**Kick-off memo: coolant pump for machine tool tanks**

Builders of lathes and grinders want an electric pump that bolts to the tank lid, hangs in the coolant and feeds the cutting point. We plan 8,000 a year as a mid-priced machine component: cost matters, but so does a long life in daily shift work.

**Duty**
- 35 L/min at a head of 11 m, in thin, filtered emulsion at 5 to 60 °C.
- Valves on the machine shut while the pump runs. Pressure must then stay below 2.5 bar, the limit of the hoses.
- Supply is three-phase, 230/400 V, 60 Hz. The starter allows a motor rated up to 0.3 kW, protected to IP54 or better.

**Fit**
- The tank is 320 mm deep, measured from the lid's upper face. Leave 25 mm free above its floor for settled fines.
- The pump must start with 70 mm of liquid in the tank and keep drawing down to 60 mm.
- The lid follows DIN 5440: rim 130 mm, spigot 100 mm, four 7 mm holes on a 115 mm circle. Everything below the lid goes in through that opening.
- There is 270 mm of free height above the lid.
- The outlet is a G 3/4 internal thread, sideways, above the lid. Some customers use other threads, so the port must be changeable without replacing the pump.
- One person lifts it: 12 kg at most.

**Safety and service**
- Chips over 2 mm must stay out.
- Fingertips must not reach turning parts.
- Wearing parts and seals are changed on site with hand tools.

**Our shop**
We are a pump maker with sheet-metal and machining departments. One fitter does final assembly at a bench with hand tools. The tooling budget covers one set of forming tools, and pumps for other tank depths must later come from the same set.

---

**What the tank and the duty demand**

At 3,420 rpm (57 turns a second), a 250 W motor gives 250 / (2π × 57) = 0.70 N m. The load cases are that torque, the pressure against a shut valve, and the pull that holds the wet end together. The tightest limits are the 100 mm opening and the low liquid level.

**Getting the head through a 100 mm hole**

1. **Three small impellers.** I take the shut-off head of one impeller as 0.45 u²/g. A single impeller for 11 m then needs a rim speed of 15.5 m/s, so it is 86 mm across. With 11.5 mm a side for the return passage and wall it needs 109 mm, and doesn't pass the lid. At 64 mm the rim speed is 11.5 m/s and a stage gives about 6 m. Two stages reach 12 m with the valve shut, which leaves too little at 35 L/min. Three reach about 18 m, or 1.8 bar of the 2.5 allowed, so no relief valve is needed if the test confirms it.

2. **Narrow passages.** The impeller passage is 3 mm high, with six vanes at 26 degrees. I estimate 230 to 245 W at the worst flow, friction included. That is too close to 250 W to show that the motor stands any valve setting; if it draws more, the passages must be narrower.

**Reaching the bottom of the tank**

3. **Stages at the bottom.** Impellers near the lid would sit in air above the liquid and couldn't prime. They go into the lowest three chambers.

4. **Nine equal chambers.** A long tube round the stages would need a new tube for each tank depth. Equal drawn chambers at a 21 mm pitch make the reach instead: 49 mm of inlet, 9 × 21 mm of chambers and 49 mm of head give 287 mm. That leaves 33 mm above the tank floor. Ten chambers would leave 12 mm; eight would lift the inlet 21 mm and miss the drawdown level. The six upper chambers hold no impeller.

5. **Priming screw in a suction tube.** The lowest impeller eye is 42.5 mm above the strap hooks, so 75.5 mm above the tank floor. Alone it wouldn't start at 70 mm. Two flights, 30 mm across, run in a 31 mm tube and lift the liquid. They sweep π/4 × (30² − 14²) × 30 mm × 57 /s = 0.94 L/s, less their own thickness; the duty needs 0.58 L/s. The tube's mouth is 3 mm below the side windows, so an uncovered window feeds no air to the eye. The tube is welded airtight to the lowest chamber.

**Holding the stack shut**

6. **Chambers.** They are 304 sheet, 0.8 mm thick and 87 mm across. Hoop stress at 1.8 bar is 0.18 × 43 / 0.8 = 10 MPa. The flat floors, and the rims under the straps' pull, bend more and are still to be worked out. Above the lowest, each spigot nests in the curled rim below with 0.1 mm a side, and an FKM O-ring seals the joint.

7. **Two flat straps.** M6 tie rods outside the stack would measure 99 mm over the rods, and their nuts wouldn't pass the lid. Straps of 19 x 2 mm measure 93 mm over their corners. Pressure pushes the stack down with 0.18 × π × 40² = 900 N, and the O-rings add an estimated 375 N, so a strap carries 640 N. I tighten each to 1,000 N: 0.2 × 1,000 × 0.006 = 1.2 N m. The stud enters an open fork in the head sideways, and a lip keeps its washer there.

**Keeping a long shaft straight and dry**

8. **One bearing low down.** The shaft hangs from the motor through a split coupling. From the coupling to the bearing is 251 mm. Free there, a 12 mm steel shaft has 3EI/L³ = 37 N/mm, so a side load of 30 N would move it 0.8 mm. The floating neck rings can follow only 0.65 mm. A tungsten carbide ring therefore runs in an alumina bush between the first and second impellers, with 0.07 mm of play, lubricated by the coolant.

9. **Torque and thrust.** One flat on the stem drives the impellers and the screw. An M8 lock nut clamps them, the bearing ring and the spacers against a shoulder. Thrust is about 3 × 0.06 MPa × 553 mm² = 100 N, and a 5 mm cross pin shut inside the coupling carries it.

10. **Neck rings.** A loose PPS ring round each eye limits backflow with 0.3 mm of play on diameter. Impellers clear the fixed pieces next to their shroud and back plate by 2.5 mm axially.

11. **Shaft seal.** A bought EN 12756 seal for a 12 mm shaft sits in the head. A sheet driver turns its ring, and leakage drains to the tank through a 6 mm hole.

**Above the lid**

12. **Cast head.** One grey-iron casting carries the lid flange, seal, coupling room, outlet passage and motor. It puts the motor face 78 mm up. A fanless IEC 71 B14 motor adds 166 mm.

13. **Separate outlet flange.** Four screws hold it, so another thread costs one small casting.

14. **Guards and screens.** Two sheet guards close the coupling windows to slots under 4 mm. Perforations of 1.8 mm cover the bottom and side inlets.

**Making it at 8,000 a year**

- Head and outlet flange: sand-cast iron, machined and painted. They need draft and machining stock; the head takes two cores.
- Chambers, tube, cup, shrouds and retainers: drawn 304. One tool set makes all 72,000 chambers a year. Corners need radii.
- Plates, vanes, screens, straps and guards: stamped 304. Fixtures space the vanes for laser welding.
- Shaft: turned from ground 316 bar, left untouched under the seal.
- Coupling halves: sintered steel, pressed along the shaft axis.
- Bearing pair: pressed, fired or sintered, then diamond-ground.
- Neck rings: moulded PPS with 40 % glass.
- Screw hub, spacers and bearing housing: turned. Screw flights and seal driver: stamped.
- Seal spring: coiled wire. Strap studs: wire, hammered flat at one end and threaded at the other.
- Bought: motor, seal, O-rings, pins, screws, nuts and washers.

**Building it upside down**

1. Weld the sub-assemblies. Bore the bearing housing true to its chamber, bed the bush and roll the rim over it. Fit neck rings and retainers.
2. Put the seal seat in the head. Load the shaft with drive pin, driver, spring and seal ring, and pass it in.
3. Add six chambers, each with its O-ring, then impellers, spacers, bearing ring and the other chambers, last stage first.
4. Add the priming screw, washer and lock nut.
5. Press on the inlet cup, hook in the straps and tighten them evenly. Fit the strainer.
6. Bolt on the motor, lift the shaft, insert the pin and clamp the coupling.
7. Fit guards and outlet flange; test.

**Check against the brief**

- 35 L/min at 11 m: to be tested; I expect about 40 L/min at 13 m.
- Below 2.5 bar when shut: to be tested; estimate 1.8 bar.
- Three-phase 230/400 V, 60 Hz, motor up to 0.3 kW, IP54: met, 0.25 kW and IP55. The power margin is thin and must be measured.
- Coolant at 5 to 60 °C: the chosen materials suit −10 to 90 °C, but behind shut valves this isn't shown. There up to 250 W heats about 1 L by 30 °C in 8 minutes, heat loss aside; ask how long valves stay shut, or add a bleed.
- 25 mm free above the floor: met, 33 mm.
- Start at 70 mm, draw to 60 mm: to be tested; estimates 61 and 53 mm.
- Lid and opening: met; nothing below the lid exceeds the 100 mm spigot.
- 270 mm above the lid: met, 244 mm.
- G 3/4, changeable: met.
- 12 kg: met, about 10 kg.
- Chips over 2 mm: met, 1.8 mm holes.
- Fingertips: met, slots under 4 mm.
- Service with hand tools: met; two strap nuts and the shaft's lock nut free the stack, but the bearing bush and neck rings are changed with their whole chambers, and retightening needs a torque wrench.
- One fitter at a bench: to be tested, as he must press the cup down while he starts the strap nuts; if he can't, the studs must be longer and the pockets under them deeper.
- Other depths: met in 21 mm steps, with new shaft and strap lengths.
- Long life in daily shifts: not shown; seal, bearing and neck rings need an endurance run, and the hooks a fatigue sum.
- Cost and tooling budget: not costed; both need quotes.

**Weak spots still open**

- The strap hooks are the weakest link: an estimated 200 to 230 MPa at 1,000 N, and fully plastic near 1,700 N. The usual M6 torque would ruin them. Annealed 304 yields at about 210 MPa, so even 1,000 N is too much once torque scatters: the straps must be thicker or of harder sheet.
- New O-rings hold the stack about 7.8 mm open, so the fitter must press on the cup while starting the nuts.
- The pump must not run dry, and it drains back when it stops. It needs a level switch, which isn't in the model yet; the machine builders must be asked whether their tanks have one.
- Off the tank it stands on two hooks and tips easily, so it must be laid down.

design.py (build123d, millimetres) builds the pieces and their assembly, and ends with product, the parts list, where each made piece names the folder of its shop programs. Its other words: bodies: what moves as one, the first standing still; joins: how the copies of a body hold; joints: a tree, each at 0 in the pose drawn; flexible: thin and springy; springs: their two ends; order: each copy with the way it comes from, and how far; show: about six seconds of the product at work; stands: false if it is held, hung or bolted down; mounted: what a wall, door or bench holds; yearly: how many are made in a year; spec: the ratings, loads, sizes and flows of such a product. Part 1 of 2:

FILE: design.py
"""Immersion coolant pump: nine chambers, three impellers, 0.25 kW flange motor."""
from functools import cache
from math import acos, cos, degrees, radians, sin, sqrt, tan

from build123d import *


# Chamber stack, heights from the floor
STACK_R, PITCH, CHAMBERS, STAGES = 43.5, 21, 9, 3
FIRST_SEAM, TANK_FACE = 49, 287
CHAMBER_T = 0.8
NEST_R, NEST_DEPTH, NEST_PLAY, FLOOR_HOLE = 38.75, 6.9, 0.1, 31.5  # spigot and flat shoulder that nest in the rim below
CURL_LEAN, JOINT_RING_DROP = 35, 0.8  # the curled rim ends in a cone, which leads the spigot in and squeezes its O-ring

# One stage, heights from the underside of its chamber
IMPELLER_D, EYE_D, EYE_Z, SHROUD_T, SHROUD_BEND, SHROUD_Z = 64, 30, 0.4, 0.6, 1.2, 8
VANES, VANE_T, VANE_H, TAIL, PLATE_T = 6, 0.8, 3, 1, 1  # with these vanes the pump takes under 250 W at any flow
VANE_ARC = (27, 13.5, 17.5, 31)  # radius, its centre from the axis, inner and outer end: 26 degrees in and out
GUIDE_ARC = (17, 20.5, 18, 36)
GUIDE_D, GUIDE_HOLE, GUIDE_H = 76, 15.5, 5.5
NECK_BORE, NECK_D, NECK_H, NECK_LEAD = 30.3, 37, 3, 0.7
RETAINER_T, RETAINER_BEND, RETAINER_H, RETAINER_HOLE, RETAINER_POCKET = 0.6, 0.8, 3.5, 32, 38
RETAINER_RIM, RETAINER_GRIP = 5, 0.2  # the rim is pressed into the chamber's spigot, and gives like a core plug's
BUSH_BORE, BUSH_D, BUSH_PLAY, BUSH_H, BUSH_EDGE, BUSH_LEAD = 14, 19, 0.06, 6, 0.7, 0.4
HOUSING_D, HOUSING_SPIGOT, HOUSING_PLAY, HOUSING_RIM, HOUSING_NECK = 22, 21, 0.1, 0.5, 6
JOURNAL_D, JOURNAL_BORE, JOURNAL_L, JOURNAL_LEAD = 13.93, 10, 12, 0.5
SPACER_D, SPACER_BORE, SPACER_EDGE = 14, 10.1, 0.3
LONG_SPACER = PITCH - PLATE_T
SHORT_SPACER = LONG_SPACER - JOURNAL_L
PLATE_Z = SHROUD_Z + VANE_H
GUIDE_Z = PITCH - GUIDE_H - PLATE_T
FLOORS = [FIRST_SEAM - NEST_DEPTH + i * PITCH for i in range(CHAMBERS + 1)]

# Shaft and priming screw, heights from the floor
SHAFT_D, SHAFT_TIP, SHAFT_TOP, TIP_THREAD, RELIEF_D, RELIEF_W = 12, 9.5, 334, 8, 6.2, 2.65
STEM_D, STEM_FROM, FLAT_Y, FLAT_TO = 9.97, 25.5, 4.2, 100
SHOULDER = FLOORS[STAGES - 1] + PLATE_Z + PLATE_T + SHORT_SPACER
PIN_Z, PIN_D, PIN_L, PIN_HOLE, PIN_MOUTH = 326, 5, 20, 5.03, 6.6  # the pin slides in, and the coupling shuts it in
HUB_Z, BLADE_Z, BLADE_BORE, BLADE_D, BLADE_T = 22, 23, 14.1, 30, 1
BLADES, BLADE_LEAD, BLADE_TURN = 2, 30, 200  # two overlapping flights, which sweep 3 m3/h at 3420 rpm
HUB_L = FLOORS[0] + PLATE_Z - HUB_Z
TUBE_Z, TUBE_GAP, TUBE_T, TUBE_BEND = 14, 0.5, 0.8, 1.6  # suction tube round the screw: its mouth lies below the windows
TUBE_L, TUBE_BRIM = FLOORS[0] - TUBE_Z, 4.8  # its top cups the lowest chamber's spigot, and its brim centres the inlet cup

# Inlet cup, screens and straps
CUP_Z, CUP_CORNER, RECESS_R, RECESS_Z = 2, 8, 32.9, 5.8
CUP_T = 1.2
CUP_TOP = FIRST_SEAM + 2 * CHAMBER_T - sqrt(CUP_T * (4 * CHAMBER_T - CUP_T))  # its plain rim bears on the lowest chamber's rounded shoulder
OPENING_R, LUG_R, LUG_W, SCREW_LUG_R = 30, 27, 10, 21  # behind the strainer
WINDOWS, WINDOW_L, WINDOW_H, WINDOW_Z = 4, 40, 21, 27.5
MESH_HOLE, MESH_PITCH = 1.8, 3
SCREEN_T, SCREEN_L = 0.6, 52  # one screen behind each window, standing on the cup's corner
SCREEN_H = 2 * (WINDOW_Z - CUP_Z - CUP_CORNER)
STRAINER_R, STRAINER_SCREW, TAB_ANGLE, TAB_W, TAB_SLOT, TAB_ROOT = 31.6, 25.5, 37, 6.5, 1, 23.5
STRAINER_T, STRAINER_HOLE, PILOT_HOLE, TAB_TIP, TAB_RAMP, TAB_PLAY = 0.8, 3.8, 2.7, 29.4, 45, 0.3
TAB_RISE = CUP_T + STRAINER_T + TAB_PLAY
STRAP_W, STRAP_T, STRAP_TOP, STRAP_WRAP, HOOK_FLAT = 19, 2, 259.5, 40, 2.8
HOOK_BEND, HOOK_R = 150, STRAP_T  # the hook is as tight as the sheet bends
HOOK_LEG, HOOK_SLOT = 3.5, (34.2, 37.4)  # the slot's outer edge sits in the hook's eye, and its inner edge backs the hook
STUD_D, STUD_Z, STUD_L, STUD_FLAT, STUD_THREAD = 6, 247, 31, 8, 14  # behind the strap

# Pump head, heights from the tank face
DRAFT, STOCK, CAST_FILLET, RIM_EDGE = 1.5, 2, 2, 0.5
TANK_D, TANK_T, TANK_SPIGOT, SPIGOT_H, TANK_PCD, TANK_HOLE = 130, 7, 100, 3, 115, 7  # DIN 5440 tank flange
MOTOR_FACE, TOP_D, TOP_T = 78, 120, 8
MOTOR_PCD, MOTOR_SPIGOT, MOTOR_RECESS, MOTOR_HOLE, SEAT_W, SEAT_Y, SEAT_Z = 85, 70, 3.5, 6.6, 13, 22, 68.8  # IEC 71 B14
BOLT_XY = MOTOR_PCD / 2 / sqrt(2)
STOOL_L, STOOL_W, WINDOW_W, COLLAR_R, COLLAR_Z = 75, 42, 42, 30, 11.5
ROOM_R, ROOM_FLOOR = 24, 9  # coupling space
WET_R, WET_FLATS, WET_TOP = 34, 54, -3
SKIRT_FLATS, SKIRT_STEP = 63, -20  # below the nut pockets the room is wider, for an even wall
SEAL_BORE, SEAL_TOP, THROAT = 23, 3, 19  # EN 12756 seat for a 12 mm shaft
OUTLET_Z, OUTLET_FACE, OUTLET_BORE, NECK_R = 24, 64, 22, 18
RISER_X, RISER = 36.5, (13, 24)  # passage up to the outlet
PAD_W, PAD_H, PAD_T, PAD_BOLTS = 69, 41, 13, (51, 24)
FLANGE_BOW, FLANGE_CORNER = 1.3, 2.5  # the outlet flange's long edges bow out
PAD_TAP_DEPTH = 17
GROOVE_D, GROOVE_W, GROOVE_DEPTH = 33.5, 3, 1.55
FLANGE_T, PORT_D, PORT_PITCH, PORT_EDGE, FLANGE_HOLE = 18, 26.44, 1.814, 0.3, 9  # G 3/4 (Rp 3/4) port in the cast face: the pipe seals in the thread
NUT_SEAT, NUT_POCKET, FORK_W, FORK_T, FORK_TIP, FORK_SLOT = -17, 32, 22, 7, 48.5, 6.6
FORK_LIP_Y, FORK_LIP_H = 45.7, 1.2  # a lip keeps the washer in the fork
STUD_POCKET_W, STUD_POCKET_Y, STUD_POCKET_Z = 14, 36.5, -45  # room under the stud while its nut draws the O-rings home
DRAIN_D, DRAIN_L, DRAIN_AT, DRAIN_SLOPE = 6, 36, (-46.5, 0, -7.5), 35
GUARD_R, GUARD_T, GUARD_L, GUARD_H, GUARD_Z, GUARD_SCREWS, GUARD_HOLE = 30, 0.8, 64, 52, 38.5, 53, 4.5
BAND_H, BAND_RISE, PANEL_W, PANEL_DEPTH = 26, 0.6, 20, 2
GUARD_TAP_DEPTH, GUARD_DRILL_DEPTH = 8.5, 11
GUARD_LIP_W, GUARD_LIP_H = 46, 2.5  # between the motor bolts the guard rises, and keeps fingertips from the coupling
SKIRT_END = FLOORS[-1] - TANK_FACE

# Coupling: its lower end from the floor, other heights from that end
COUPLING_Z, COUPLING_L, COUPLING_W, COUPLING_T, COUPLING_R, COUPLING_GAP = 312, 42, 38, 17, 21, 1.5
CLAMP_X, CLAMP_ZS, CLAMP_SEAT, CLAMP_HOLE, CLAMP_COUNTERBORE, PIN_HOLE_Y = 12, (8, 33), 7, 6.6, 11, 10.5
MOTOR_SHAFT_D, MOTOR_SHAFT_L, KEY_W, KEY_TOP, KEYWAY_TOP = 14, 30, 5, 9, 9.3  # IEC 71 shaft and key
BORE_STEP = TANK_FACE + MOTOR_FACE - MOTOR_SHAFT_L - COUPLING_Z

# Shaft seal, heights from the floor
SEAL_FACE, SEAL_RING_D, SEAL_RING_H, NOTCH_H = 283, 22, 10, 7
SPRING_D, SPRING_WIRE, SPRING_L, SPRING_FREE = 15.8, 1.5, 14, 21
SPRING_Z = SEAL_FACE - SEAL_RING_H - SPRING_L

# Seal driver, heights from its underside: two fingers turn the seal ring, two legs straddle a pin in the shaft
DRIVER_T, DRIVER_W, DRIVER_R, DRIVER_PLAY = 1, 14, 9.2, 0.2
FINGER_W, FINGER_H, FINGER_TAPER, LEG_H = 6, 20, (4, 12), 7
FINGER_LEAD = 1.5  # the tips find the ring's notches as the spring closes
DRIVE_PIN_D, DRIVE_PIN_L, DRIVE_PIN_DROP = 3, 24, 4.5
DRIVER_Z = SPRING_Z - DRIVER_T
DRIVE_PIN_Z = DRIVER_Z - DRIVE_PIN_DROP

# Motor, heights from its flange face
MOTOR_R, FIN_R, FIN_PITCH, FIN_T, FIN_FROM, FIN_TO, MOTOR_H = 56, 69, 12.3, 2.4, 20, 147, 166
MOTOR_PADS, MOTOR_PAD_Z, TIE_PCD = (63, 45), 89, 124
BOX_W, BOX_Z, BOX_Y, LID_T = 80, 55, 93, 10

BASE = (Align.CENTER, Align.CENTER, Align.MIN)
HANG = (Align.CENTER, Align.CENTER, Align.MAX)


def sheet_section(line, t, bend):
    """Section of sheet t thick along its middle line; bend is the inside radius, or one for each corner."""
    with BuildSketch() as section:
        with BuildLine():
            FilletPolyline(*line, radius=[r + t / 2 for r in bend] if isinstance(bend, tuple) else bend + t / 2)
        trace(line_width=t)
    return section.sketch.clean()


def drawn_shell(line, t, bend):
    with BuildPart() as shell:
        with BuildSketch(Plane.XZ):
            add(sheet_section(line, t, bend))
        revolve(axis=Axis.Z)
    return shell.part


def ring(bore, outside, height, edge=0, lead=0):
    with BuildPart() as part:
        Cylinder(outside / 2, height, align=BASE)
        Cylinder(bore / 2, height, align=BASE, mode=Mode.SUBTRACT)
        for size, circles in ((edge, -1), (lead, 0)):
            if size:
                chamfer(part.edges().filter_by(GeomType.CIRCLE).group_by(SortBy.RADIUS)[circles], size)
    return part.part


def stem_hole():
    with BuildSketch() as hole:
        Circle(SPACER_BORE / 2)
        with Locations((0, FLAT_Y + 0.05)):
            Rectangle(SPACER_BORE, 2, align=(Align.CENTER, Align.MIN), mode=Mode.SUBTRACT)
    return hole.sketch


def curled_rim(t, top):
    """Middle line of a rim that is curled inward: its crown carries the next chamber, and its end centres that one's spigot."""
    lean = radians(CURL_LEAN)
    apex = Vector(STACK_R - t / 2, top - 2 * t + 1.5 * t / tan(lean / 2))
    end = NEST_R + NEST_PLAY + t / 2 * cos(lean)
    return [(apex.X, apex.Y), (end, apex.Y - (apex.X - end) / tan(lean))]


# ---------------------------------------------------------------- pump head and outlet

def drafted(width, z0, z1, reach, x=0, corner=0, hollow=False):
    """A block that stands out to both sides of the parting plane y = 0, with draft."""
    with BuildPart() as block:
        with BuildSketch(Plane.XZ) as outline:
            with Locations((x, (z0 + z1) / 2)):
                Rectangle(width, z1 - z0)
            if corner:
                fillet(outline.vertices(), corner)
        extrude(amount=reach, both=True, taper=-DRAFT if hollow else DRAFT)
    return block.part


def disc(d, z0, z1):
    """A round flange, z0 to z1 thick where its rim is farthest from the parting."""
    swell = tan(radians(DRAFT)) * d / 2
    with BuildPart() as flange:
        add(drafted(d + 10, z0 - swell, z1 + swell, d / 2 + 1))
        Cylinder(d / 2, 400, mode=Mode.INTERSECT)
    return flange.part


def strap_lug():
    """On the -y side: the pockets for the strap's nut and stud, and the lug between them."""
    with BuildPart() as pockets:
        for y, width, z0, z1 in ((NUT_POCKET, TANK_SPIGOT, NUT_SEAT + STOCK, -SPIGOT_H - 0.5),
                                 (STUD_POCKET_Y, STUD_POCKET_W, STUD_POCKET_Z, NUT_SEAT - FORK_T + 1)):
            with BuildSketch(Plane.XZ.offset(y)), Locations((0, (z0 + z1) / 2)):
                RectangleRounded(width, z1 - z0, 3)
            extrude(amount=TANK_SPIGOT / 2 + STOCK + 1 - y, taper=-DRAFT)
    with BuildPart() as lug:
        with BuildSketch(Plane.XZ.offset(NUT_POCKET - 1)), Locations((0, NUT_SEAT - FORK_T - 0.5)):
            RectangleRounded(FORK_W + 1, FORK_T + STOCK + 1, 3, align=(Align.CENTER, Align.MIN))
        extrude(amount=FORK_TIP - NUT_POCKET + 1, taper=DRAFT)
        fillet(lug.edges().group_by(Axis.Y)[0], 2)
    return pockets.part, lug.part


def stool_foot(d, t):
    """A flange, t thick over its machined face, and one end of the motor stool that blends into it."""
    with BuildPart() as foot:
        add(drafted(STOOL_L, 2, MOTOR_FACE / 2 + 5, STOOL_W / 2))
        fillet([e for e in foot.faces().sort_by(Axis.Y)[0].edges() + foot.faces().sort_by(Axis.Y)[-1].edges() if abs(e.center().X) > 1], CAST_FILLET)
        add(disc(d, -STOCK, t))
        fillet(foot.edges(Select.NEW), CAST_FILLET)
    return foot.part


@cache
def head_casting():
    """The solid casting, with its machining stock."""
    spigot, under = TANK_SPIGOT / 2 + STOCK, MOTOR_FACE - TOP_T
    pockets, lug = strap_lug()
    with BuildPart() as head:
        add(stool_foot(TANK_D, TANK_T))
        mirror(stool_foot(TOP_D + 2 * STOCK, TOP_T), Plane.XY.offset(MOTOR_FACE / 2))
        with BuildSketch(Plane.YZ), Locations((0, OUTLET_Z)):  # neck of the outlet
            Circle(NECK_R)
            Rectangle(2 * NECK_R, OUTLET_Z - 3, align=(Align.CENTER, Align.MAX))
        extrude(amount=OUTLET_FACE - PAD_T + 4)
        Cylinder(COLLAR_R, COLLAR_Z, align=BASE)
        add(drafted(WINDOW_W, COLLAR_Z + 0.5, under - 2.5, COLLAR_R + 1, corner=3, hollow=True), mode=Mode.SUBTRACT)
        add(drafted(PAD_T + STOCK + 1, OUTLET_Z - PAD_H / 2, OUTLET_Z + PAD_H / 2, PAD_W / 2, OUTLET_FACE + (STOCK + 1 - PAD_T) / 2, corner=2))
        add([drafted(SEAT_W, SEAT_Z - STOCK - 0.5, under + 3, BOLT_XY + SEAT_W / 2, x, corner=2) for x in (-BOLT_XY, BOLT_XY)])  # pads for the motor bolts
        with BuildPart() as skirt:
            add(disc(2 * STACK_R, SKIRT_END - STOCK, 0))
            with BuildSketch(Plane.XZ):
                Polygon((0, -12), (STACK_R - 1, -12), (spigot, -SPIGOT_H), (spigot, 0), (0, 0), align=None)
            revolve(axis=Axis.Z)
            with Locations((20, 0, -SPIGOT_H - 1)):  # swelling round the passage
                Cone(22, 30.5, 24, align=HANG)
            with PolarLocations(0, 2):
                add(pockets, mode=Mode.SUBTRACT)
                add(lug)
    return head.part


def wet_core(stand_out=5):
    # the room over the stack, and the passage from it to the outlet
    with BuildPart() as core:
        for flats, top in ((SKIRT_FLATS, SKIRT_STEP), (WET_FLATS, WET_TOP)):
            with BuildSketch(Plane.XY.offset(SKIRT_END - stand_out)) as plan:
                Circle(WET_R)
                Rectangle(2 * WET_R + 2, flats, mode=Mode.INTERSECT)
                fillet(plan.vertices(), 6)
            extrude(amount=top - SKIRT_END + stand_out)
            fillet(core.edges().group_by(Axis.Z)[-1], 4)
        with Locations(Pos(DRAIN_AT) * Rot(0, -DRAIN_SLOPE, 0) * Pos(0, 0, -DRAIN_D / 2 - 5)):
            Box(100, 100, 30, align=BASE, mode=Mode.SUBTRACT)  # metal round the drain
        with BuildPart() as riser:
            for x, z in ((RISER_X - 10, -28), (RISER_X, -6), (RISER_X, OUTLET_Z + OUTLET_BORE / 2 + 0.5)):
                with BuildSketch(Plane.XY.offset(z)), Locations((x, 0)):
                    SlotOverall(RISER[1], RISER[0], rotation=90)
            loft(ruled=True)
            fillet(riser.edges().group_by(Axis.Z)[-1], 6)
        with BuildSketch(Plane.YZ.offset(RISER_X)), Locations((0, OUTLET_Z)):
            Circle(OUTLET_BORE / 2)
        extrude(amount=OUTLET_FACE + stand_out - RISER_X)
    return core.part


def room_core(stand_out=5):
    # the coupling space
    with BuildPart() as core:
        with Locations((0, 0, ROOM_FLOOR)):
            Cylinder(ROOM_R, MOTOR_FACE + stand_out - ROOM_FLOOR, align=BASE)
        fillet(core.edges().group_by(Axis.Z)[0], 1.5)
    return core.part


def skirt_profile():
    """Turned end of the skirt, as (r, z): it nests in the top chamber."""
    shoulder = SKIRT_END + NEST_DEPTH
    return [(NEST_R - 0.8, SKIRT_END), (NEST_R, SKIRT_END + 1.4), (NEST_R, shoulder), (STACK_R - RIM_EDGE, shoulder), (STACK_R + 1, shoulder + RIM_EDGE + 1)]


def tank_face_profile():
    """Spigot, tank face and the chamfer that runs out through its cast rim, as (r, z)."""
    spigot, rim = TANK_SPIGOT / 2, TANK_D / 2
    return [(spigot, skirt_profile()[-1][1]), (spigot, 0), (rim - RIM_EDGE, 0), (rim + 1, RIM_EDGE + 1)]


def motor_rim_profile():
    """Rim of the motor flange, as (r, z): its lower chamfer runs out through the cast underside."""
    rim, under = TOP_D / 2, MOTOR_FACE - TOP_T
    return [(rim - RIM_EDGE, MOTOR_FACE), (rim, MOTOR_FACE - RIM_EDGE), (rim, under + RIM_EDGE), (rim - RIM_EDGE - STOCK, under - STOCK)]


def make_pump_head():
    far, under = TANK_D, MOTOR_FACE - TOP_T
    with BuildPart() as head:
        add(head_casting())
        add([wet_core(), room_core()], mode=Mode.SUBTRACT)
        with BuildSketch(Plane.XZ):  # turned faces
            Polygon((0, SKIRT_END - 9), (far, SKIRT_END - 9), (far, RIM_EDGE + 1), *tank_face_profile()[::-1],
                    *skirt_profile()[::-1], (0, SKIRT_END), align=None)
            Polygon((0, MOTOR_FACE - MOTOR_RECESS), (MOTOR_SPIGOT / 2, MOTOR_FACE - MOTOR_RECESS), (MOTOR_SPIGOT / 2, MOTOR_FACE),
                    *motor_rim_profile(), (far, under - STOCK), (far, MOTOR_FACE + 9), (0, MOTOR_FACE + 9), align=None)
            Polygon((0, WET_TOP - 1), (SEAL_BORE / 2 + 1, WET_TOP - 1), (SEAL_BORE / 2, WET_TOP + 1), (SEAL_BORE / 2, SEAL_TOP),
                    (THROAT / 2, SEAL_TOP), (THROAT / 2, ROOM_FLOOR + 1), (0, ROOM_FLOOR + 1), align=None)
        revolve(axis=Axis.Z, mode=Mode.SUBTRACT)
        with PolarLocations(TANK_PCD / 2, 4, 45), Locations(Rot(180, 0, 0)):
            CounterSinkHole(TANK_HOLE / 2, TANK_HOLE / 2 + RIM_EDGE, TANK_T + 3, 90)
        with Locations((0, 0, MOTOR_FACE)), PolarLocations(MOTOR_PCD / 2, 4, 45):
            Cylinder(MOTOR_HOLE / 2, TOP_T + 4, align=HANG, mode=Mode.SUBTRACT)
        outlet = Plane.YZ.offset(OUTLET_FACE) * Pos(0, OUTLET_Z)
        with Locations(outlet):
            Box(far, far, 10, align=BASE, mode=Mode.SUBTRACT)
            add(Pos(0, 0, -GROOVE_DEPTH) * ring(GROOVE_D - 2 * GROOVE_W, GROOVE_D, GROOVE_DEPTH), mode=Mode.SUBTRACT)
            with GridLocations(*PAD_BOLTS, 2, 2):
                Cylinder(4, PAD_TAP_DEPTH, align=HANG, mode=Mode.SUBTRACT)  # M8
        for side in (Plane.XZ, Plane.XZ.rotated((0, 0, 180))):
            with BuildSketch(side.offset(SEAT_Y)), Locations((0, SEAT_Z - 2)), GridLocations(2 * BOLT_XY, 0, 2, 1):
                Rectangle(SEAT_W + 2, 4)  # seats of the motor bolts
            with BuildSketch(side.offset(NUT_POCKET + 0.5)), Locations((0, NUT_SEAT + FORK_LIP_H + 2)):
                Rectangle(2 * STACK_R, 4)  # top of the fork's lip
            with BuildSketch(side.offset(STUD_POCKET_Y + 0.5)), Locations((0, NUT_SEAT - FORK_T / 2)):
                Rectangle(FORK_SLOT, FORK_T + 4)
            extrude(amount=40, mode=Mode.SUBTRACT)
            with BuildSketch(side.offset(FORK_LIP_Y)), Locations((0, NUT_SEAT + 2)):
                Rectangle(2 * STACK_R, 4)  # seat of the strap nut
            extrude(amount=NUT_POCKET + 0.5 - FORK_LIP_Y, mode=Mode.SUBTRACT)
            with Locations(side.offset(STOOL_W / 2) * Pos(0, GUARD_Z)), GridLocations(GUARD_SCREWS, 0, 2, 1):
                Cylinder(2, GUARD_TAP_DEPTH, align=HANG, mode=Mode.SUBTRACT)  # M4
                Cylinder(1.65, GUARD_DRILL_DEPTH, align=HANG, mode=Mode.SUBTRACT)
        with Locations(Pos(DRAIN_AT) * Rot(0, 90 - DRAIN_SLOPE, 0) * Pos(0, 0, -3)):
            Cylinder(DRAIN_D / 2, DRAIN_L + 3, align=BASE, mode=Mode.SUBTRACT)
    return head.part


def flange_casting():
    with BuildPart() as block:
        for z in (-STOCK, FLANGE_T):
            inset = z * tan(radians(DRAFT))
            x, y = PAD_W / 2 - inset, PAD_H / 2 - inset
            with BuildSketch(Plane.XY.offset(z)) as plan:
                with BuildLine():
                    for side in (-1, 1):
                        ThreePointArc((-x, side * (y - FLANGE_BOW)), (0, side * y), (x, side * (y - FLANGE_BOW)))
                        Line((side * x, FLANGE_BOW - y), (side * x, y - FLANGE_BOW))
                make_face()
                fillet(plan.vertices(), FLANGE_CORNER - inset)
        loft(ruled=True)
        fillet(block.edges().group_by(Axis.Z)[-1], 0.8)
        with Locations((0, 0, -STOCK)):
            Cone(9, 10, FLANGE_T + STOCK, align=BASE, mode=Mode.SUBTRACT)
    return block.part


def make_outlet_flange():
    with BuildPart() as flange:
        add(flange_casting())
        split(bisect_by=Plane.XY)
        with Locations((0, 0, FLANGE_T)):
            CounterSinkHole(PORT_D / 2, PORT_D / 2 + PORT_EDGE, counter_sink_angle=90)
            with GridLocations(*PAD_BOLTS, 2, 2):
                Hole(FLANGE_HOLE / 2)
    return flange.part


def guard_form(skin, length, height):
    """All that lies behind the guard's inner (skin = 0) or outer (skin = GUARD_T) face; y runs along the pump's axis."""
    stations = ((-height / 2, 0), (-BAND_H / 2 - 1.5, 0), (-BAND_H / 2, BAND_RISE), (BAND_H / 2, BAND_RISE), (BAND_H / 2 + 1.5, 0), (height / 2, 0))
    with BuildPart() as form:
        for y, rise in stations:
            with BuildSketch(Plane.XZ.offset(y)) as section:
                Circle(GUARD_R - GUARD_T + skin + rise)
                Rectangle(length, STOOL_W + 2 * skin)
                split(bisect_by=Plane.XZ.offset(-10), keep=Keep.BOTTOM)
                fillet([v for v in section.vertices() if abs(v.X) < GUARD_R], 2.4 - skin)
        loft(ruled=True)
        slope = (GUARD_T - skin) * tan(radians(22.5))
        with BuildSketch(Plane.XY.offset(GUARD_R - GUARD_T + skin + BAND_RISE - PANEL_DEPTH)):  # flat panel in the band
            RectangleRounded(PANEL_W + 2 * slope, PANEL_W + 2 * slope, 3 + slope)
        extrude(amount=PANEL_DEPTH + 1, taper=-45, mode=Mode.SUBTRACT)
    return form.part


def make_coupling_guard():
    with BuildPart() as guard:
        with BuildSketch():
            RectangleRounded(GUARD_L, GUARD_H, 5)
            with Locations((0, GUARD_H / 2)):
                Trapezoid(GUARD_LIP_W, GUARD_LIP_H, 45, align=(Align.CENTER, Align.MIN))
            with GridLocations(GUARD_SCREWS, 0, 2, 1):
                Circle(GUARD_HOLE / 2, mode=Mode.SUBTRACT)
        extrude(amount=2 * GUARD_R)
        add(guard_form(GUARD_T, GUARD_L + 4, GUARD_H + 8), mode=Mode.INTERSECT)
        add(guard_form(0, GUARD_L + 4, GUARD_H + 8), mode=Mode.SUBTRACT)
    return guard.part


# ---------------------------------------------------------------- drive

def coupling_blank():
    with BuildPart() as half:
        with BuildSketch():
            with Locations((0, COUPLING_GAP / 2)):
                Rectangle(COUPLING_W, COUPLING_T - COUPLING_GAP / 2, align=(Align.CENTER, Align.MIN))
            Circle(COUPLING_R, mode=Mode.INTERSECT)
            Circle(SHAFT_D / 2, mode=Mode.SUBTRACT)
        extrude(amount=COUPLING_L)
        with BuildSketch(Plane.XY.offset(BORE_STEP)):
            Circle(MOTOR_SHAFT_D / 2)
            Rectangle(KEY_W + 0.1, 2 * KEYWAY_TOP)
        extrude(amount=COUPLING_L, mode=Mode.SUBTRACT)
    return half.part


def make_coupling_half():
    with BuildPart() as half:
        add(coupling_blank())
        for z in CLAMP_ZS:
            with Locations(Plane((CLAMP_X, COUPLING_T, z), z_dir=(0, 1, 0))):
                CounterBoreHole(CLAMP_HOLE / 2, CLAMP_COUNTERBORE / 2, COUPLING_T - CLAMP_SEAT, COUPLING_T)
            with Locations(Plane((-CLAMP_X, COUPLING_T, z), z_dir=(0, 1, 0))):
                Hole(3, COUPLING_T)  # M6
        with Locations(Plane((0, 0, PIN_Z - COUPLING_Z), z_dir=(0, 1, 0))):
            Cylinder(PIN_D / 2 + 0.05, PIN_HOLE_Y, align=BASE, mode=Mode.SUBTRACT)
    return half.part


def make_shaft():
    with BuildPart() as shaft:
        with BuildSketch(Plane.XZ):
            Polygon((0, SHAFT_TIP), (TIP_THREAD / 2 - 1, SHAFT_TIP), (TIP_THREAD / 2, SHAFT_TIP + 1),
                    (TIP_THREAD / 2, STEM_FROM - RELIEF_W), (RELIEF_D / 2, STEM_FROM - RELIEF_W), (RELIEF_D / 2, STEM_FROM),
                    (STEM_D / 2 - 0.5, STEM_FROM), (STEM_D / 2, STEM_FROM + 0.5), (STEM_D / 2, SHOULDER), (SHAFT_D / 2, SHOULDER),
                    (SHAFT_D / 2, SHAFT_TOP - 2), (SHAFT_D / 2 - 0.7, SHAFT_TOP), (0, SHAFT_TOP), align=None)
        revolve(axis=Axis.Z)
        with Locations((0, FLAT_Y, FLAT_TO)):
            Box(STEM_D, 2, FLAT_TO, align=(Align.CENTER, Align.MIN, Align.MAX), mode=Mode.SUBTRACT)
        with Locations((0, 0, PIN_Z)), PolarLocations(SHAFT_D / 2, 2, 90), Locations(Rot(0, 90, 0)):  # the seal's O-ring passes both mouths
            CounterSinkHole(PIN_HOLE / 2, PIN_MOUTH / 2, SHAFT_D, 90)
        with Locations(Plane.XZ * Pos(0, DRIVE_PIN_Z)):
            Hole(DRIVE_PIN_D / 2)
    return shaft.part


def make_short_spacer():
    return ring(SPACER_BORE, SPACER_D, SHORT_SPACER, SPACER_EDGE)


def make_long_spacer():
    return ring(SPACER_BORE, SPACER_D, LONG_SPACER, SPACER_EDGE)


def make_bearing_ring():
    return ring(JOURNAL_BORE, JOURNAL_D, JOURNAL_L, JOURNAL_LEAD)


def make_bearing_bush():
    return ring(BUSH_BORE, BUSH_D - BUSH_PLAY, BUSH_H, BUSH_EDGE, BUSH_LEAD)


def housing(*rim):
    """A cup with a spigot for its plate and a floor for the bush; rim: its thin top, from outside to inside."""
    with BuildPart() as cup:
        with BuildSketch(Plane.XZ):
            Polygon((BUSH_D / 2, PLATE_T), (GUIDE_HOLE / 2, PLATE_T), (GUIDE_HOLE / 2, 0), (HOUSING_SPIGOT / 2, 0), (HOUSING_SPIGOT / 2, PLATE_T),
                    (HOUSING_D / 2, PLATE_T), (HOUSING_D / 2, HOUSING_NECK), (BUSH_D / 2 + HOUSING_RIM, HOUSING_NECK), *rim, align=None)
        revolve(axis=Axis.Z)
    return cup.part


def make_bearing_housing():
    # the rim is rolled over the bush's chamfer
    r, top, across = BUSH_D / 2, PLATE_T + BUSH_H, HOUSING_RIM / sqrt(2)
    return housing((r + HOUSING_RIM, top - BUSH_EDGE + HOUSING_RIM * tan(radians(22.5))), (r - BUSH_EDGE + across, top + across),
                   (r - BUSH_EDGE, top), (r, top - BUSH_EDGE))


def make_screw_hub():
    with BuildPart() as hub:
        with BuildSketch():
            Circle(SPACER_D / 2)
            add(stem_hole(), mode=Mode.SUBTRACT)
        extrude(amount=HUB_L)
    return hub.part


def helical_ramp(r0, r1, z0, z1, turn):
    """A right-handed flight: it lifts when the shaft turns clockwise, seen from above."""
    with BuildPart() as ramp:
        with BuildSketch(Plane.XZ):
            Polygon((r0, z0), (r1, z0), (r1, z1), (r0, z1), align=None)
        sweep(path=Edge.make_helix(BLADE_LEAD, BLADE_LEAD * turn / 360, r0), is_frenet=True)
    return ramp.part


def make_screw_blade():
    # the flights run in the suction tube, and lift the liquid in it to the lowest impeller's eye
    return helical_ramp(BLADE_BORE / 2, BLADE_D / 2, 0, BLADE_T, BLADE_TURN)


def tube_line():
    """Middle line: up from the mouth, out under the lowest chamber's floor, up round its spigot and out to the cup's bore."""
    half = TUBE_T / 2
    wall, floor, socket, brim = BLADE_D / 2 + TUBE_GAP + half, TUBE_L - half, NEST_R + NEST_PLAY + half, TUBE_L + TUBE_BRIM - half
    return [(wall, 0), (wall, floor), (socket, floor), (socket, brim), (STACK_R - CUP_T - NEST_PLAY, brim)]


def make_suction_tube():
    return drawn_shell(tube_line(), TUBE_T, TUBE_BEND)


def make_seal_spring():
    return ring(SPRING_D - 2 * SPRING_WIRE, SPRING_D, SPRING_L)


def make_seal_driver():
    x, z = DRIVER_R + DRIVER_T / 2, DRIVER_T / 2
    with BuildPart() as driver:
        for plane, end in ((Plane.XZ, FINGER_H), (Plane.YZ, -LEG_H)):
            with BuildSketch(plane):
                add(sheet_section([(-x, end), (-x, z), (x, z), (x, end)], DRIVER_T, DRIVER_T))
            extrude(amount=DRIVER_W / 2, both=True)
        with BuildSketch(Plane.YZ):  # the fingers narrow
            Polygon((DRIVER_W / 2, FINGER_TAPER[0]), (DRIVER_W / 2, FINGER_H), (FINGER_W / 2 - FINGER_LEAD, FINGER_H),
                    (FINGER_W / 2, FINGER_H - FINGER_LEAD), (FINGER_W / 2, FINGER_TAPER[1]), align=None)
            mirror(about=Plane.YZ)
        with BuildSketch(Plane.XZ), Locations((0, DRIVE_PIN_D / 2 - DRIVE_PIN_DROP - LEG_H)):  # slots for the pin
            SlotOverall(2 * LEG_H, DRIVE_PIN_D + DRIVER_PLAY, rotation=90)
        extrude(amount=DRIVER_W, both=True, mode=Mode.SUBTRACT)
        Hole((SHAFT_D + DRIVER_PLAY) / 2)
    return driver.part


# ---------------------------------------------------------------- stages

def chamber_line():
    """Middle line: floor, spigot, flat shoulder, wall and curled rim."""
    half = CHAMBER_T / 2
    return [(FLOOR_HOLE / 2, half), (NEST_R - half, half), (NEST_R - half, NEST_DEPTH + half), (STACK_R - half, NEST_DEPTH + half),
            *curled_rim(CHAMBER_T, NEST_DEPTH + PITCH)]


def make_chamber():
    return drawn_shell(chamber_line(), CHAMBER_T, CHAMBER_T)


def retainer_line():
    half = RETAINER_T / 2
    wall, rim = RETAINER_POCKET / 2 + half, NEST_R - CHAMBER_T + RETAINER_GRIP / 2 - half
    return [(RETAINER_HOLE / 2, RETAINER_H + half), (wall, RETAINER_H + half), (wall, half), (rim, half), (rim, RETAINER_RIM)]


def make_neck_ring_retainer():
    return drawn_shell(retainer_line(), RETAINER_T, RETAINER_BEND)


def make_neck_ring():
    with BuildPart() as neck:
        add(ring(NECK_BORE, NECK_D, NECK_H))
        chamfer(neck.faces().sort_by(Axis.Z)[-1].inner_wires().edges(), NECK_LEAD)
    return neck.part


def shroud_line():
    half = SHROUD_T / 2
    return [(EYE_D / 2 - half, EYE_Z), (EYE_D / 2 - half, SHROUD_Z - half), (IMPELLER_D / 2, SHROUD_Z - half)]


def make_impeller_shroud():
    return drawn_shell(shroud_line(), SHROUD_T, SHROUD_BEND)


def make_impeller_plate():
    with BuildPart() as plate:
        with BuildSketch():
            Circle(IMPELLER_D / 2)
            add(stem_hole(), mode=Mode.SUBTRACT)
        extrude(amount=PLATE_T)
    return plate.part


def make_guide_plate():
    return ring(GUIDE_HOLE, GUIDE_D, PLATE_T)


def make_bearing_plate():
    return ring(HOUSING_SPIGOT + HOUSING_PLAY, GUIDE_D, PLATE_T)


def vane_angles(radius, offset, inner, outer):
    """Where a vane starts on its own circle and how far it runs, in whole degrees."""
    start, end = (round(degrees(acos((r * r - radius ** 2 - offset ** 2) / (-2 * radius * offset)))) for r in (inner, outer))
    return start, end - start


def curved_strip(radius, t, height, angle):
    """Strip curved to a middle radius about z, from the +x axis on, with a short straight tail at each end."""
    corner = Vector(radius, radius * tan(radians(angle / 2)))
    with BuildPart() as strip:
        with BuildSketch():
            add(sheet_section([(radius, -TAIL), corner, Vector(radius, TAIL).rotate(Axis.Z, angle)], t, radius - t / 2))
        extrude(amount=height)
    return strip.part


def make_impeller_vane():
    return curved_strip(VANE_ARC[0], VANE_T, VANE_H, vane_angles(*VANE_ARC)[1])


def make_guide_vane():
    return curved_strip(GUIDE_ARC[0], VANE_T, GUIDE_H, vane_angles(*GUIDE_ARC)[1])


def vane_places(arc, z):
    return [Pos(0, 0, floor + z) * Rot(0, 0, 360 / VANES * i) * Pos(-arc[1], 0) * Rot(0, 0, vane_angles(*arc)[0])
            for floor in FLOORS[:STAGES] for i in range(VANES)]


# ---------------------------------------------------------------- inlet and straps

def cup_line():
    half = CUP_T / 2
    return [(SCREW_LUG_R - 2, RECESS_Z + half), (RECESS_R + half, RECESS_Z + half), (RECESS_R + half, CUP_Z + half),
            (STACK_R - half, CUP_Z + half), (STACK_R - half, CUP_TOP)]


CUP_BENDS = (CUP_T, CUP_T, CUP_CORNER - CUP_T)


def cup_opening():
    # the floor's opening, with two lugs for the strainer's tabs and one for its screw
    with BuildSketch() as opening:
        Circle(OPENING_R)
        for angle, r in ((TAB_ANGLE, LUG_R), (-TAB_ANGLE, LUG_R), (180, SCREW_LUG_R)):
            with PolarLocations(r, 1, angle):
                RectangleRounded(15, LUG_W, 1.5, align=(Align.MIN, Align.CENTER), mode=Mode.SUBTRACT)
    return opening.sketch


def make_inlet_cup():
    with BuildPart() as cup:
        add(drawn_shell(cup_line(), CUP_T, CUP_BENDS))
        with BuildSketch():
            add(cup_opening())
            with Locations((-STRAINER_SCREW, 0)):
                Circle(PILOT_HOLE / 2)
            with GridLocations(0, sum(HOOK_SLOT), 1, 2):
                RectangleRounded(STRAP_W + 1, HOOK_SLOT[1] - HOOK_SLOT[0], 0.5)
        extrude(amount=CUP_CORNER + 2, mode=Mode.SUBTRACT)
        for i in range(WINDOWS):
            with BuildSketch(Plane.YZ.rotated((0, 0, 360 / WINDOWS * (i + 0.5)))):
                with Locations((0, WINDOW_Z)):
                    SlotOverall(WINDOW_L, WINDOW_H)
            extrude(amount=STACK_R + 1, mode=Mode.SUBTRACT)
    return cup.part


def mesh(rows):
    """Hole centres of the 60 degree perforation."""
    return [((i + j % 2 / 2) * MESH_PITCH, j * MESH_PITCH * sin(radians(60))) for j in range(-rows, rows + 1) for i in range(-rows, rows + 1)]


def screen_holes():
    straight = (WINDOW_L - WINDOW_H) / 2 + 1
    return [(u, v) for u, v in mesh(8) if Vector(max(abs(u) - straight, 0), v).length < WINDOW_H / 2]


SCREEN_R = STACK_R - CUP_T - SCREEN_T / 2


def make_side_screen():
    span = degrees(SCREEN_L / SCREEN_R)
    with BuildPart() as screen:
        add(Pos(0, 0, -SCREEN_H / 2) * Rot(0, 0, -span / 2) * curved_strip(SCREEN_R, SCREEN_T, SCREEN_H, span))
        with Locations([Rot(0, 0, degrees(u / SCREEN_R)) * Pos(SCREEN_R, 0, v) * Rot(0, 90, 0) for u, v in screen_holes()]):
            Cylinder(MESH_HOLE / 2, 3 * SCREEN_T, mode=Mode.SUBTRACT)
    return screen.part


def strainer_holes():
    def clear(p):
        tabs = [p.rotate(Axis.Z, a) for a in (TAB_ANGLE, -TAB_ANGLE)]
        return (p.length < STRAINER_R - 2.4 and (p + Vector(STRAINER_SCREW, 0)).length > 6
                and all(q.X < TAB_ROOT - 2.6 or abs(q.Y) > TAB_W / 2 + TAB_SLOT + 2.2 for q in tabs))
    return [(v, u) for u, v in mesh(12) if clear(Vector(v, u))]


def tab_line():
    """Middle line of a tab that steps up behind the cup's floor."""
    half = STRAINER_T / 2
    knee = TAB_ROOT + 1.5 * STRAINER_T * tan(radians(TAB_RAMP / 2))
    return [(TAB_ROOT - 1, half), (knee, half), (knee + TAB_RISE / tan(radians(TAB_RAMP)), half + TAB_RISE), (TAB_TIP, half + TAB_RISE)]


def make_strainer():
    with BuildPart() as strainer:
        with BuildSketch():
            Circle(STRAINER_R)
            with PolarLocations(TAB_ROOT - 0.5, 2, -TAB_ANGLE, 4 * TAB_ANGLE):
                Rectangle(12, TAB_W + 2 * TAB_SLOT, align=(Align.MIN, Align.CENTER), mode=Mode.SUBTRACT)
            with Locations((-STRAINER_SCREW, 0)):
                Circle(STRAINER_HOLE / 2, mode=Mode.SUBTRACT)
        extrude(amount=STRAINER_T)
        for angle in (TAB_ANGLE, -TAB_ANGLE):
            with BuildSketch(Plane.XZ.rotated((0, 0, angle))):
                add(sheet_section(tab_line(), STRAINER_T, STRAINER_T))
            extrude(amount=TAB_W / 2, both=True)
        with Locations(strainer_holes()):
            Cylinder(MESH_HOLE / 2, 4 * STRAINER_T, mode=Mode.SUBTRACT)
    return strainer.part


def strap_line():
    """Middle line: down the stack, round the cup's corner and up into its slot."""
    half, wrap = STRAP_T / 2, radians(STRAP_WRAP)
    lead, hook = (CUP_CORNER + half) * tan(wrap / 2), (HOOK_R + half) * tan(radians(HOOK_BEND / 2))
    knee = Vector(STACK_R + half, CUP_Z + CUP_CORNER - lead)
    heel = knee - Vector(sin(wrap), cos(wrap)) * (lead + HOOK_FLAT + hook)
    tip = heel + Vector(0, -hook - HOOK_LEG).rotate(Axis.Z, -STRAP_WRAP - HOOK_BEND)
    return [(knee.X, STRAP_TOP), *((p.X, p.Y) for p in (knee, heel, tip))]


def make_strap():
    with BuildPart() as strap:
        with BuildSketch(Plane.YZ):
            add(sheet_section(strap_line(), STRAP_T, (CUP_CORNER, HOOK_R)))
        extrude(amount=STRAP_W / 2, both=True)
    return strap.part


def make_strap_stud():
    """M6 rod with one end hammered flat to lie on the strap."""
    thick, wide = 0.4 * STUD_D, 1.96 * STUD_D
    with BuildPart() as stud:
        with BuildSketch(Plane.XY.offset(STUD_FLAT)):
            with Locations((0, (STUD_D - thick) / 2)):
                Rectangle(wide, thick)
        extrude(amount=-STUD_FLAT)
        with BuildSketch(Plane.XY.offset(STUD_FLAT)):
            with Locations((0, (STUD_D - thick) / 2)):
                Rectangle(wide, thick)
        with BuildSketch(Plane.XY.offset(STUD_FLAT + 1.2 * STUD_D)):
            Circle(STUD_D / 2)
        loft()
        with Locations((0, 0, STUD_L)):
            Cylinder(STUD_D / 2, STUD_L - STUD_FLAT - 1.2 * STUD_D, align=HANG)
    return stud.part


# ---------------------------------------------------------------- bought parts

def make_motor():
    """Fanless three-phase motor with an IEC 71 B14 flange."""
    with BuildSketch() as lug:
        Trapezoid(50, 17, 42)
        fillet(lug.vertices().group_by(Axis.Y)[-1], 5)
    with BuildPart() as motor:
        with BuildSketch(Plane.XY.offset(FIN_FROM)):
            with GridLocations(FIN_PITCH, 0, 7, 1):
                Rectangle(FIN_T, 2 * FIN_R)
            with GridLocations(0, FIN_PITCH, 1, 7):
                Rectangle(2 * FIN_R, FIN_T)
            Circle(MOTOR_R)
        extrude(amount=FIN_TO - FIN_FROM)
        with BuildSketch(Plane.XZ):
            Polygon((0, FIN_FROM), (MOTOR_R + 4, FIN_FROM), (FIN_R, FIN_FROM + 7), (FIN_R, FIN_TO - 15), (FIN_R - 1.5, FIN_TO - 13),
                    (FIN_R - 2, FIN_TO - 3), (FIN_R - 6, FIN_TO), (0, FIN_TO), align=None)
        revolve(axis=Axis.Z, mode=Mode.INTERSECT)
        with BuildSketch(Plane.XZ):  # flange shield, seam, barrel, top shield and bearing boss
            with BuildLine():
                Polyline((18, MOTOR_H - 7), (18, MOTOR_H - 1.5), (16.5, MOTOR_H), (0, MOTOR_H), (0, -2.5), (MOTOR_SPIGOT / 2 - 0.01, -2.5),
                         (MOTOR_SPIGOT / 2 - 0.01, 0), (MOTOR_R - 2, 0), (MOTOR_R + 1, 2), (MOTOR_R + 3, 11), (MOTOR_R + 3, 12.5), (MOTOR_R + 2, 13),
                         (MOTOR_R + 3, 13.5), (MOTOR_R + 3, FIN_FROM), (MOTOR_R, FIN_FROM), (MOTOR_R, FIN_TO + 1))
                RadiusArc((MOTOR_R, FIN_TO + 1), (18, MOTOR_H - 7), -130)
            make_face()
        revolve(axis=Axis.Z)
        with BuildSketch(Plane.XY.offset(FIN_TO - 3)):  # ears
            Rectangle(2 * FIN_R - 4, 16)
        ears = extrude(amount=11, mode=Mode.PRIVATE)
        add(ears.fillet(5, ears.edges().filter_by(Axis.X).group_by(Axis.Z)[-1]))
        with BuildSketch(Plane.XY.offset(7)):  # lugs and screws of the flange shield
            with PolarLocations(TIE_PCD / 2 - 2, 4, 45):
                add(lug.sketch, rotation=-90)
        extrude(amount=FIN_FROM - 8)
        with Locations((0, 0, FIN_FROM - 1)), PolarLocations(TIE_PCD / 2, 4, 45):
            Cylinder(4.5, 4, align=BASE)
            with Locations((0, 0, -12)):
                Cylinder(2.5, 1.5, align=BASE, mode=Mode.SUBTRACT)
        with Locations(Plane.XZ.offset(FIN_R - 8) * Pos(0, MOTOR_PAD_Z)), GridLocations(*MOTOR_PADS, 2, 2):  # tapped pads
            Box(11, 10, 20, align=HANG)
            Cylinder(2.5, 9, align=HANG, mode=Mode.SUBTRACT)
        with Locations(Plane.XZ.offset(MOTOR_R) * Pos(0, 6)):  # condensate hole
            Cylinder(2.8, 10, mode=Mode.SUBTRACT)
        back = Plane((0, BOX_Y, BOX_Z), x_dir=(1, 0, 0), z_dir=(0, 1, 0))
        with BuildSketch(back):  # terminal box and lid
            RectangleRounded(BOX_W, BOX_W, 6)
        extrude(amount=MOTOR_R - 4 - BOX_Y)
        with BuildSketch(back):
            RectangleRounded(BOX_W - 2, BOX_W - 2, 5)
        extrude(amount=0.6)
        with BuildSketch(back.offset(0.6)):
            RectangleRounded(BOX_W, BOX_W, 6)
        extrude(amount=LID_T - 0.6, taper=6)
        with Locations(back.offset(LID_T)), GridLocations(BOX_W - 13, BOX_W - 13, 2, 2):
            Cylinder(3.5, 2, align=BASE)
        with Locations(Plane.YZ * Pos(BOX_Y - 18, BOX_Z - 20)):  # plugged cable entries
            Cylinder(12, BOX_W + 6)
        with PolarLocations(MOTOR_PCD / 2, 4, 45):
            Cylinder(3, 13, align=BASE, mode=Mode.SUBTRACT)
        Cylinder(MOTOR_SHAFT_D / 2 + 0.05, 2 * (MOTOR_H - 5), mode=Mode.SUBTRACT)
    return motor.part


def make_motor_shaft():
    with BuildPart() as shaft:
        with Locations((0, 0, -MOTOR_SHAFT_L)):
            Cylinder(MOTOR_SHAFT_D / 2, MOTOR_SHAFT_L + MOTOR_H - 5, align=BASE)
        chamfer(shaft.edges().group_by(Axis.Z)[0], 0.5)
        with BuildSketch(Plane.XZ):
            with Locations((0, -MOTOR_SHAFT_L / 2 - 1)):
                SlotOverall(20, KEY_W, rotation=90)
        extrude(amount=KEY_TOP)
    return shaft.part


def make_seal_seat():
    height = TANK_FACE + SEAL_TOP - SEAL_FACE
    with BuildPart() as seat:
        add(ring(SHAFT_D + 1.5, SEAL_BORE - 0.2, height))
        add(Pos(0, 0, 2.7) * ring(SEAL_BORE - 3.2, SEAL_BORE, 2.8), mode=Mode.SUBTRACT)
    return seat.part


def make_seal_ring():
    with BuildPart() as part:
        add(ring(SHAFT_D + 0.2, SEAL_RING_D, SEAL_RING_H - 1.5))
        add(ring(SHAFT_D + 2, 19, SEAL_RING_H))
        add(Pos(0, 0, 3) * ring(SHAFT_D, SHAFT_D + 3.2, 2.8), mode=Mode.SUBTRACT)
        with PolarLocations(DRIVER_R - DRIVER_PLAY, 2):  # notches for the driver's fingers
            Box(SEAL_RING_D, FINGER_W + DRIVER_PLAY, NOTCH_H, align=(Align.MIN, Align.CENTER, Align.MIN), mode=Mode.SUBTRACT)
    return part.part


def make_drive_pin():
    with BuildPart() as pin:
        Cylinder(DRIVE_PIN_D / 2, DRIVE_PIN_L)
        chamfer(pin.edges().filter_by(GeomType.CIRCLE), 0.3)
        Hole(DRIVE_PIN_D / 2 - 0.6)
        Box(0.4, DRIVE_PIN_D, DRIVE_PIN_L, align=(Align.CENTER, Align.MAX, Align.CENTER), mode=Mode.SUBTRACT)
    return pin.part


def o_ring(bore, cord):
    return Torus((bore + cord) / 2, cord / 2)


def socket_screw(d, length, head, key):
    with BuildPart() as screw:
        Cylinder(head / 2, d, align=BASE)
        chamfer(screw.edges().group_by(Axis.Z)[-1], d / 12)
        Cylinder(d / 2, length, align=HANG)
        with BuildSketch(Plane.XY.offset(d)):
            RegularPolygon(key / 2, 6, major_radius=False)
        extrude(amount=-0.55 * d, mode=Mode.SUBTRACT)
    return screw.part


def pan_screw(d, length, head, height):
    with BuildPart() as screw:
        Cylinder(head / 2, height, align=BASE)
        fillet(screw.edges().group_by(Axis.Z)[-1], height * 0.55)
        Cylinder(d / 2, length, align=HANG)
        with Locations((0, 0, height)), PolarLocations(0, 2, 0, 180):
            Box(head / 2, d / 5, height / 2, align=HANG, mode=Mode.SUBTRACT)
    return screw.part


def hexagon(flats, height):
    with BuildPart() as part:
        with BuildSketch():
            RegularPolygon(flats / 2, 6, major_radius=False)
        extrude(amount=height)
        with BuildSketch(Plane.XZ):
            Polygon((0, 0), (flats / 2, 0), (0.6 * flats, 0.07 * flats), (0.6 * flats, height - 0.07 * flats), (flats / 2, height), (0, height), align=None)
        revolve(axis=Axis.Z, mode=Mode.INTERSECT)
    return part.part


def make_motor_bolt():
    return hexagon(10, 4) + Cylinder(3, 20, align=HANG)


def make_strap_nut():
    return hexagon(10, 5.2) - Cylinder(3, 20)


def make_lock_nut():
    return hexagon(13, 6.8) + Cylinder(6, 9.2, align=BASE) - Cylinder(4, 20)


# ---------------------------------------------------------------- product

def copies(name, first, last=None):
    return [f"{name}-{i}" for i in (range(1, first + 1) if last is None else range(first, last + 1))]


def vanes_of(name, stage):
    return copies(name, (stage - 1) * VANES + 1, stage * VANES)

def put(*names, way=None, travel=None, **more):
    return {"put": list(names), **({"from": way, "travel": travel} if way else {}), **more}


UP, DOWN = [0, 0, 1], [0, 0, -1]
GUIDE_PLATES = ["Bearing plate-1", *copies("Guide plate", STAGES - 1)]


def impeller_steps(n):
    return [{"group": f"impeller {n}", "steps": [put(f"Impeller plate-{n}"), put(*vanes_of("Impeller vane", n), way=DOWN, travel=10),
                                                 put(f"Impeller shroud-{n}", way=DOWN, travel=10)]},
            put(f"@impeller {n}", way=DOWN, travel=100)]


def chamber_steps(n):
    """Chamber n with what is fixed to it, after the O-ring of the joint above it."""
    steps = [put(f"Chamber-{n}")]
    if 1 < n <= STAGES + 1:
        steps = [put(GUIDE_PLATES[n - 2]), *([put("Bearing housing-1", way=UP, travel=10)] if n == 2 else []),
                 put(*vanes_of("Guide vane", n - 1), way=UP, travel=10), put(f"Chamber-{n}", way=UP, travel=10)]
    if n == 1:
        steps.append(put("Suction tube-1", way=DOWN, travel=10))
    if n <= STAGES:
        steps += [put(f"Neck ring-{n}", way=UP, travel=30), put(f"Neck ring retainer-{n}", way=UP, travel=30)]
    if n == 2:
        steps.append(put("Bearing bush-1", way=UP, travel=40))
    fitted = [{"group": f"chamber {n}", "steps": steps}, put(f"@chamber {n}", way=DOWN, travel=260)]
    return [put(f"Chamber O-ring-{n}", way=DOWN, travel=260), *(fitted if len(steps) > 1 else [put(f"Chamber-{n}", way=DOWN, travel=260)])]


def strap_steps(n, side):
    # the nut takes thread-locking compound and 1.2 N m, about 1000 N; a fitter starts it while he presses the cup onto the stack by hand
    return [{"group": f"strap {n}", "steps": [put(f"Strap-{n}"), put(f"Strap stud-{n}", way=[0, -side, 0], travel=15)]},
            put(f"@strap {n}", turn={"at": [0, side * HOOK_SLOT[1], CUP_Z + 2], "axis": [-side, 0, 0], "angle": 3},
                path=[[0, 0, -8], [0, side * 40, 0]]),
            put(f"Strap washer-{n}", path=[[0, 0, 8.5], [0, side * 40, 0]]), put(f"Strap nut-{n}", path=[[0, 0, 6.5], [0, side * 40, 0]])]


def made(name, material, finish="stainless steel", **more):
    return {name: {"folder": name.lower().replace(" ", "_"), "material": material, "finish": finish, **more}}


SS = "stainless steel 304"
BLACK = "#22252d paint"
MOTOR = "IEC induction motor 71 B14, fanless, 0.25 kW, 3420 rpm, 230/400 V three-phase 60 Hz, IP55"
SEAL = "mechanical seal EN 12756, 12 mm shaft, tungsten carbide"
FKM = {"material": "rubber FKM", "finish": "black rubber"}
A2 = {"material": SS, "finish": "stainless steel"}

product = {
    "name": "Immersion coolant pump",
    "yearly": 8000,
    "pieces": {
        **made("Pump head", "cast iron", BLACK), **made("Outlet flange", "cast iron", BLACK),
        **made("Coupling half", "sintered steel", "blackened steel"), **made("Coupling guard", SS),
        **made("Shaft", "stainless steel 316"), **made("Short spacer", SS), **made("Long spacer", SS), **made("Seal spring", SS), **made("Seal driver", SS),
        **made("Bearing ring", "tungsten carbide", "dark grey steel"), **made("Bearing bush", "ceramic Al2O3", "white ceramic"),
        **made("Bearing housing", SS, set=True), **made("Screw hub", "stainless steel 316"), **made("Screw blade", "stainless steel 316"),
        **made("Chamber", SS), **made("Neck ring", "PPS-GF40", "brown plastic"), **made("Neck ring retainer", SS),
        **made("Impeller plate", SS), **made("Impeller vane", SS), **made("Impeller shroud", SS),
        **made("Guide plate", SS), **made("Bearing plate", SS), **made("Guide vane", SS),
        **made("Suction tube", SS), **made("Inlet cup", SS), **made("Side screen", SS), **made("Strainer", SS), **made("Strap", SS), **made("Strap stud", SS),
        "Motor": {"bought": MOTOR, "material": "aluminium", "finish": BLACK, "grams": 5000,
                  "threads": [{"male": False, "d": 6, "pitch": 1, "from": [x, y, 0], "to": [x, y, 13]}
                              for x in (-BOLT_XY, BOLT_XY) for y in (-BOLT_XY, BOLT_XY)]},
        "Motor shaft": {"bought": MOTOR, "material": "steel C45", "finish": "steel", "grams": 230},
        "Seal seat": {"bought": SEAL + ", seat", "material": "tungsten carbide", "finish": "dark grey steel"},
        "Seal ring": {"bought": SEAL + ", rotating ring", "material": "tungsten carbide", "finish": "dark grey steel"},
        "Seat O-ring": {"bought": "ORING 19.5x2", **FKM}, "Shaft O-ring": {"bought": "ORING 11.6x2", **FKM},
        "Chamber O-ring": {"bought": "ORING 77x2", **FKM}, "Outlet O-ring": {"bought": "ORING 29x2", **FKM},
        "Drive pin": {"bought": "stainless slotted spring pin ISO 8752 3 x 24", "material": "stainless spring steel 301", "finish": "stainless steel", "flexible": True},
        "Shaft pin": {"bought": "ISO2338 5x20"}, "Coupling screw": {"bought": "ISO4762 M6x20"},
        "Motor bolt": {"bought": "ISO4017 M6x20", "finish": "zinc steel"}, "Flange screw": {"bought": "ISO4762 M8x30", "finish": "zinc steel"},
        "Guard screw": {"bought": "ISO7045 M4x8", **A2}, "Strainer screw": {"bought": "TAPPING 3.5x6.5", **A2},
        "Strap nut": {"bought": "ISO4032 M6", **A2}, "Strap washer": {"bought": "ISO7089 M6", **A2},
        "Lock nut": {"bought": "ISO7040 M8", **A2}, "Lock washer": {"bought": "ISO7089 M8", **A2},
    },
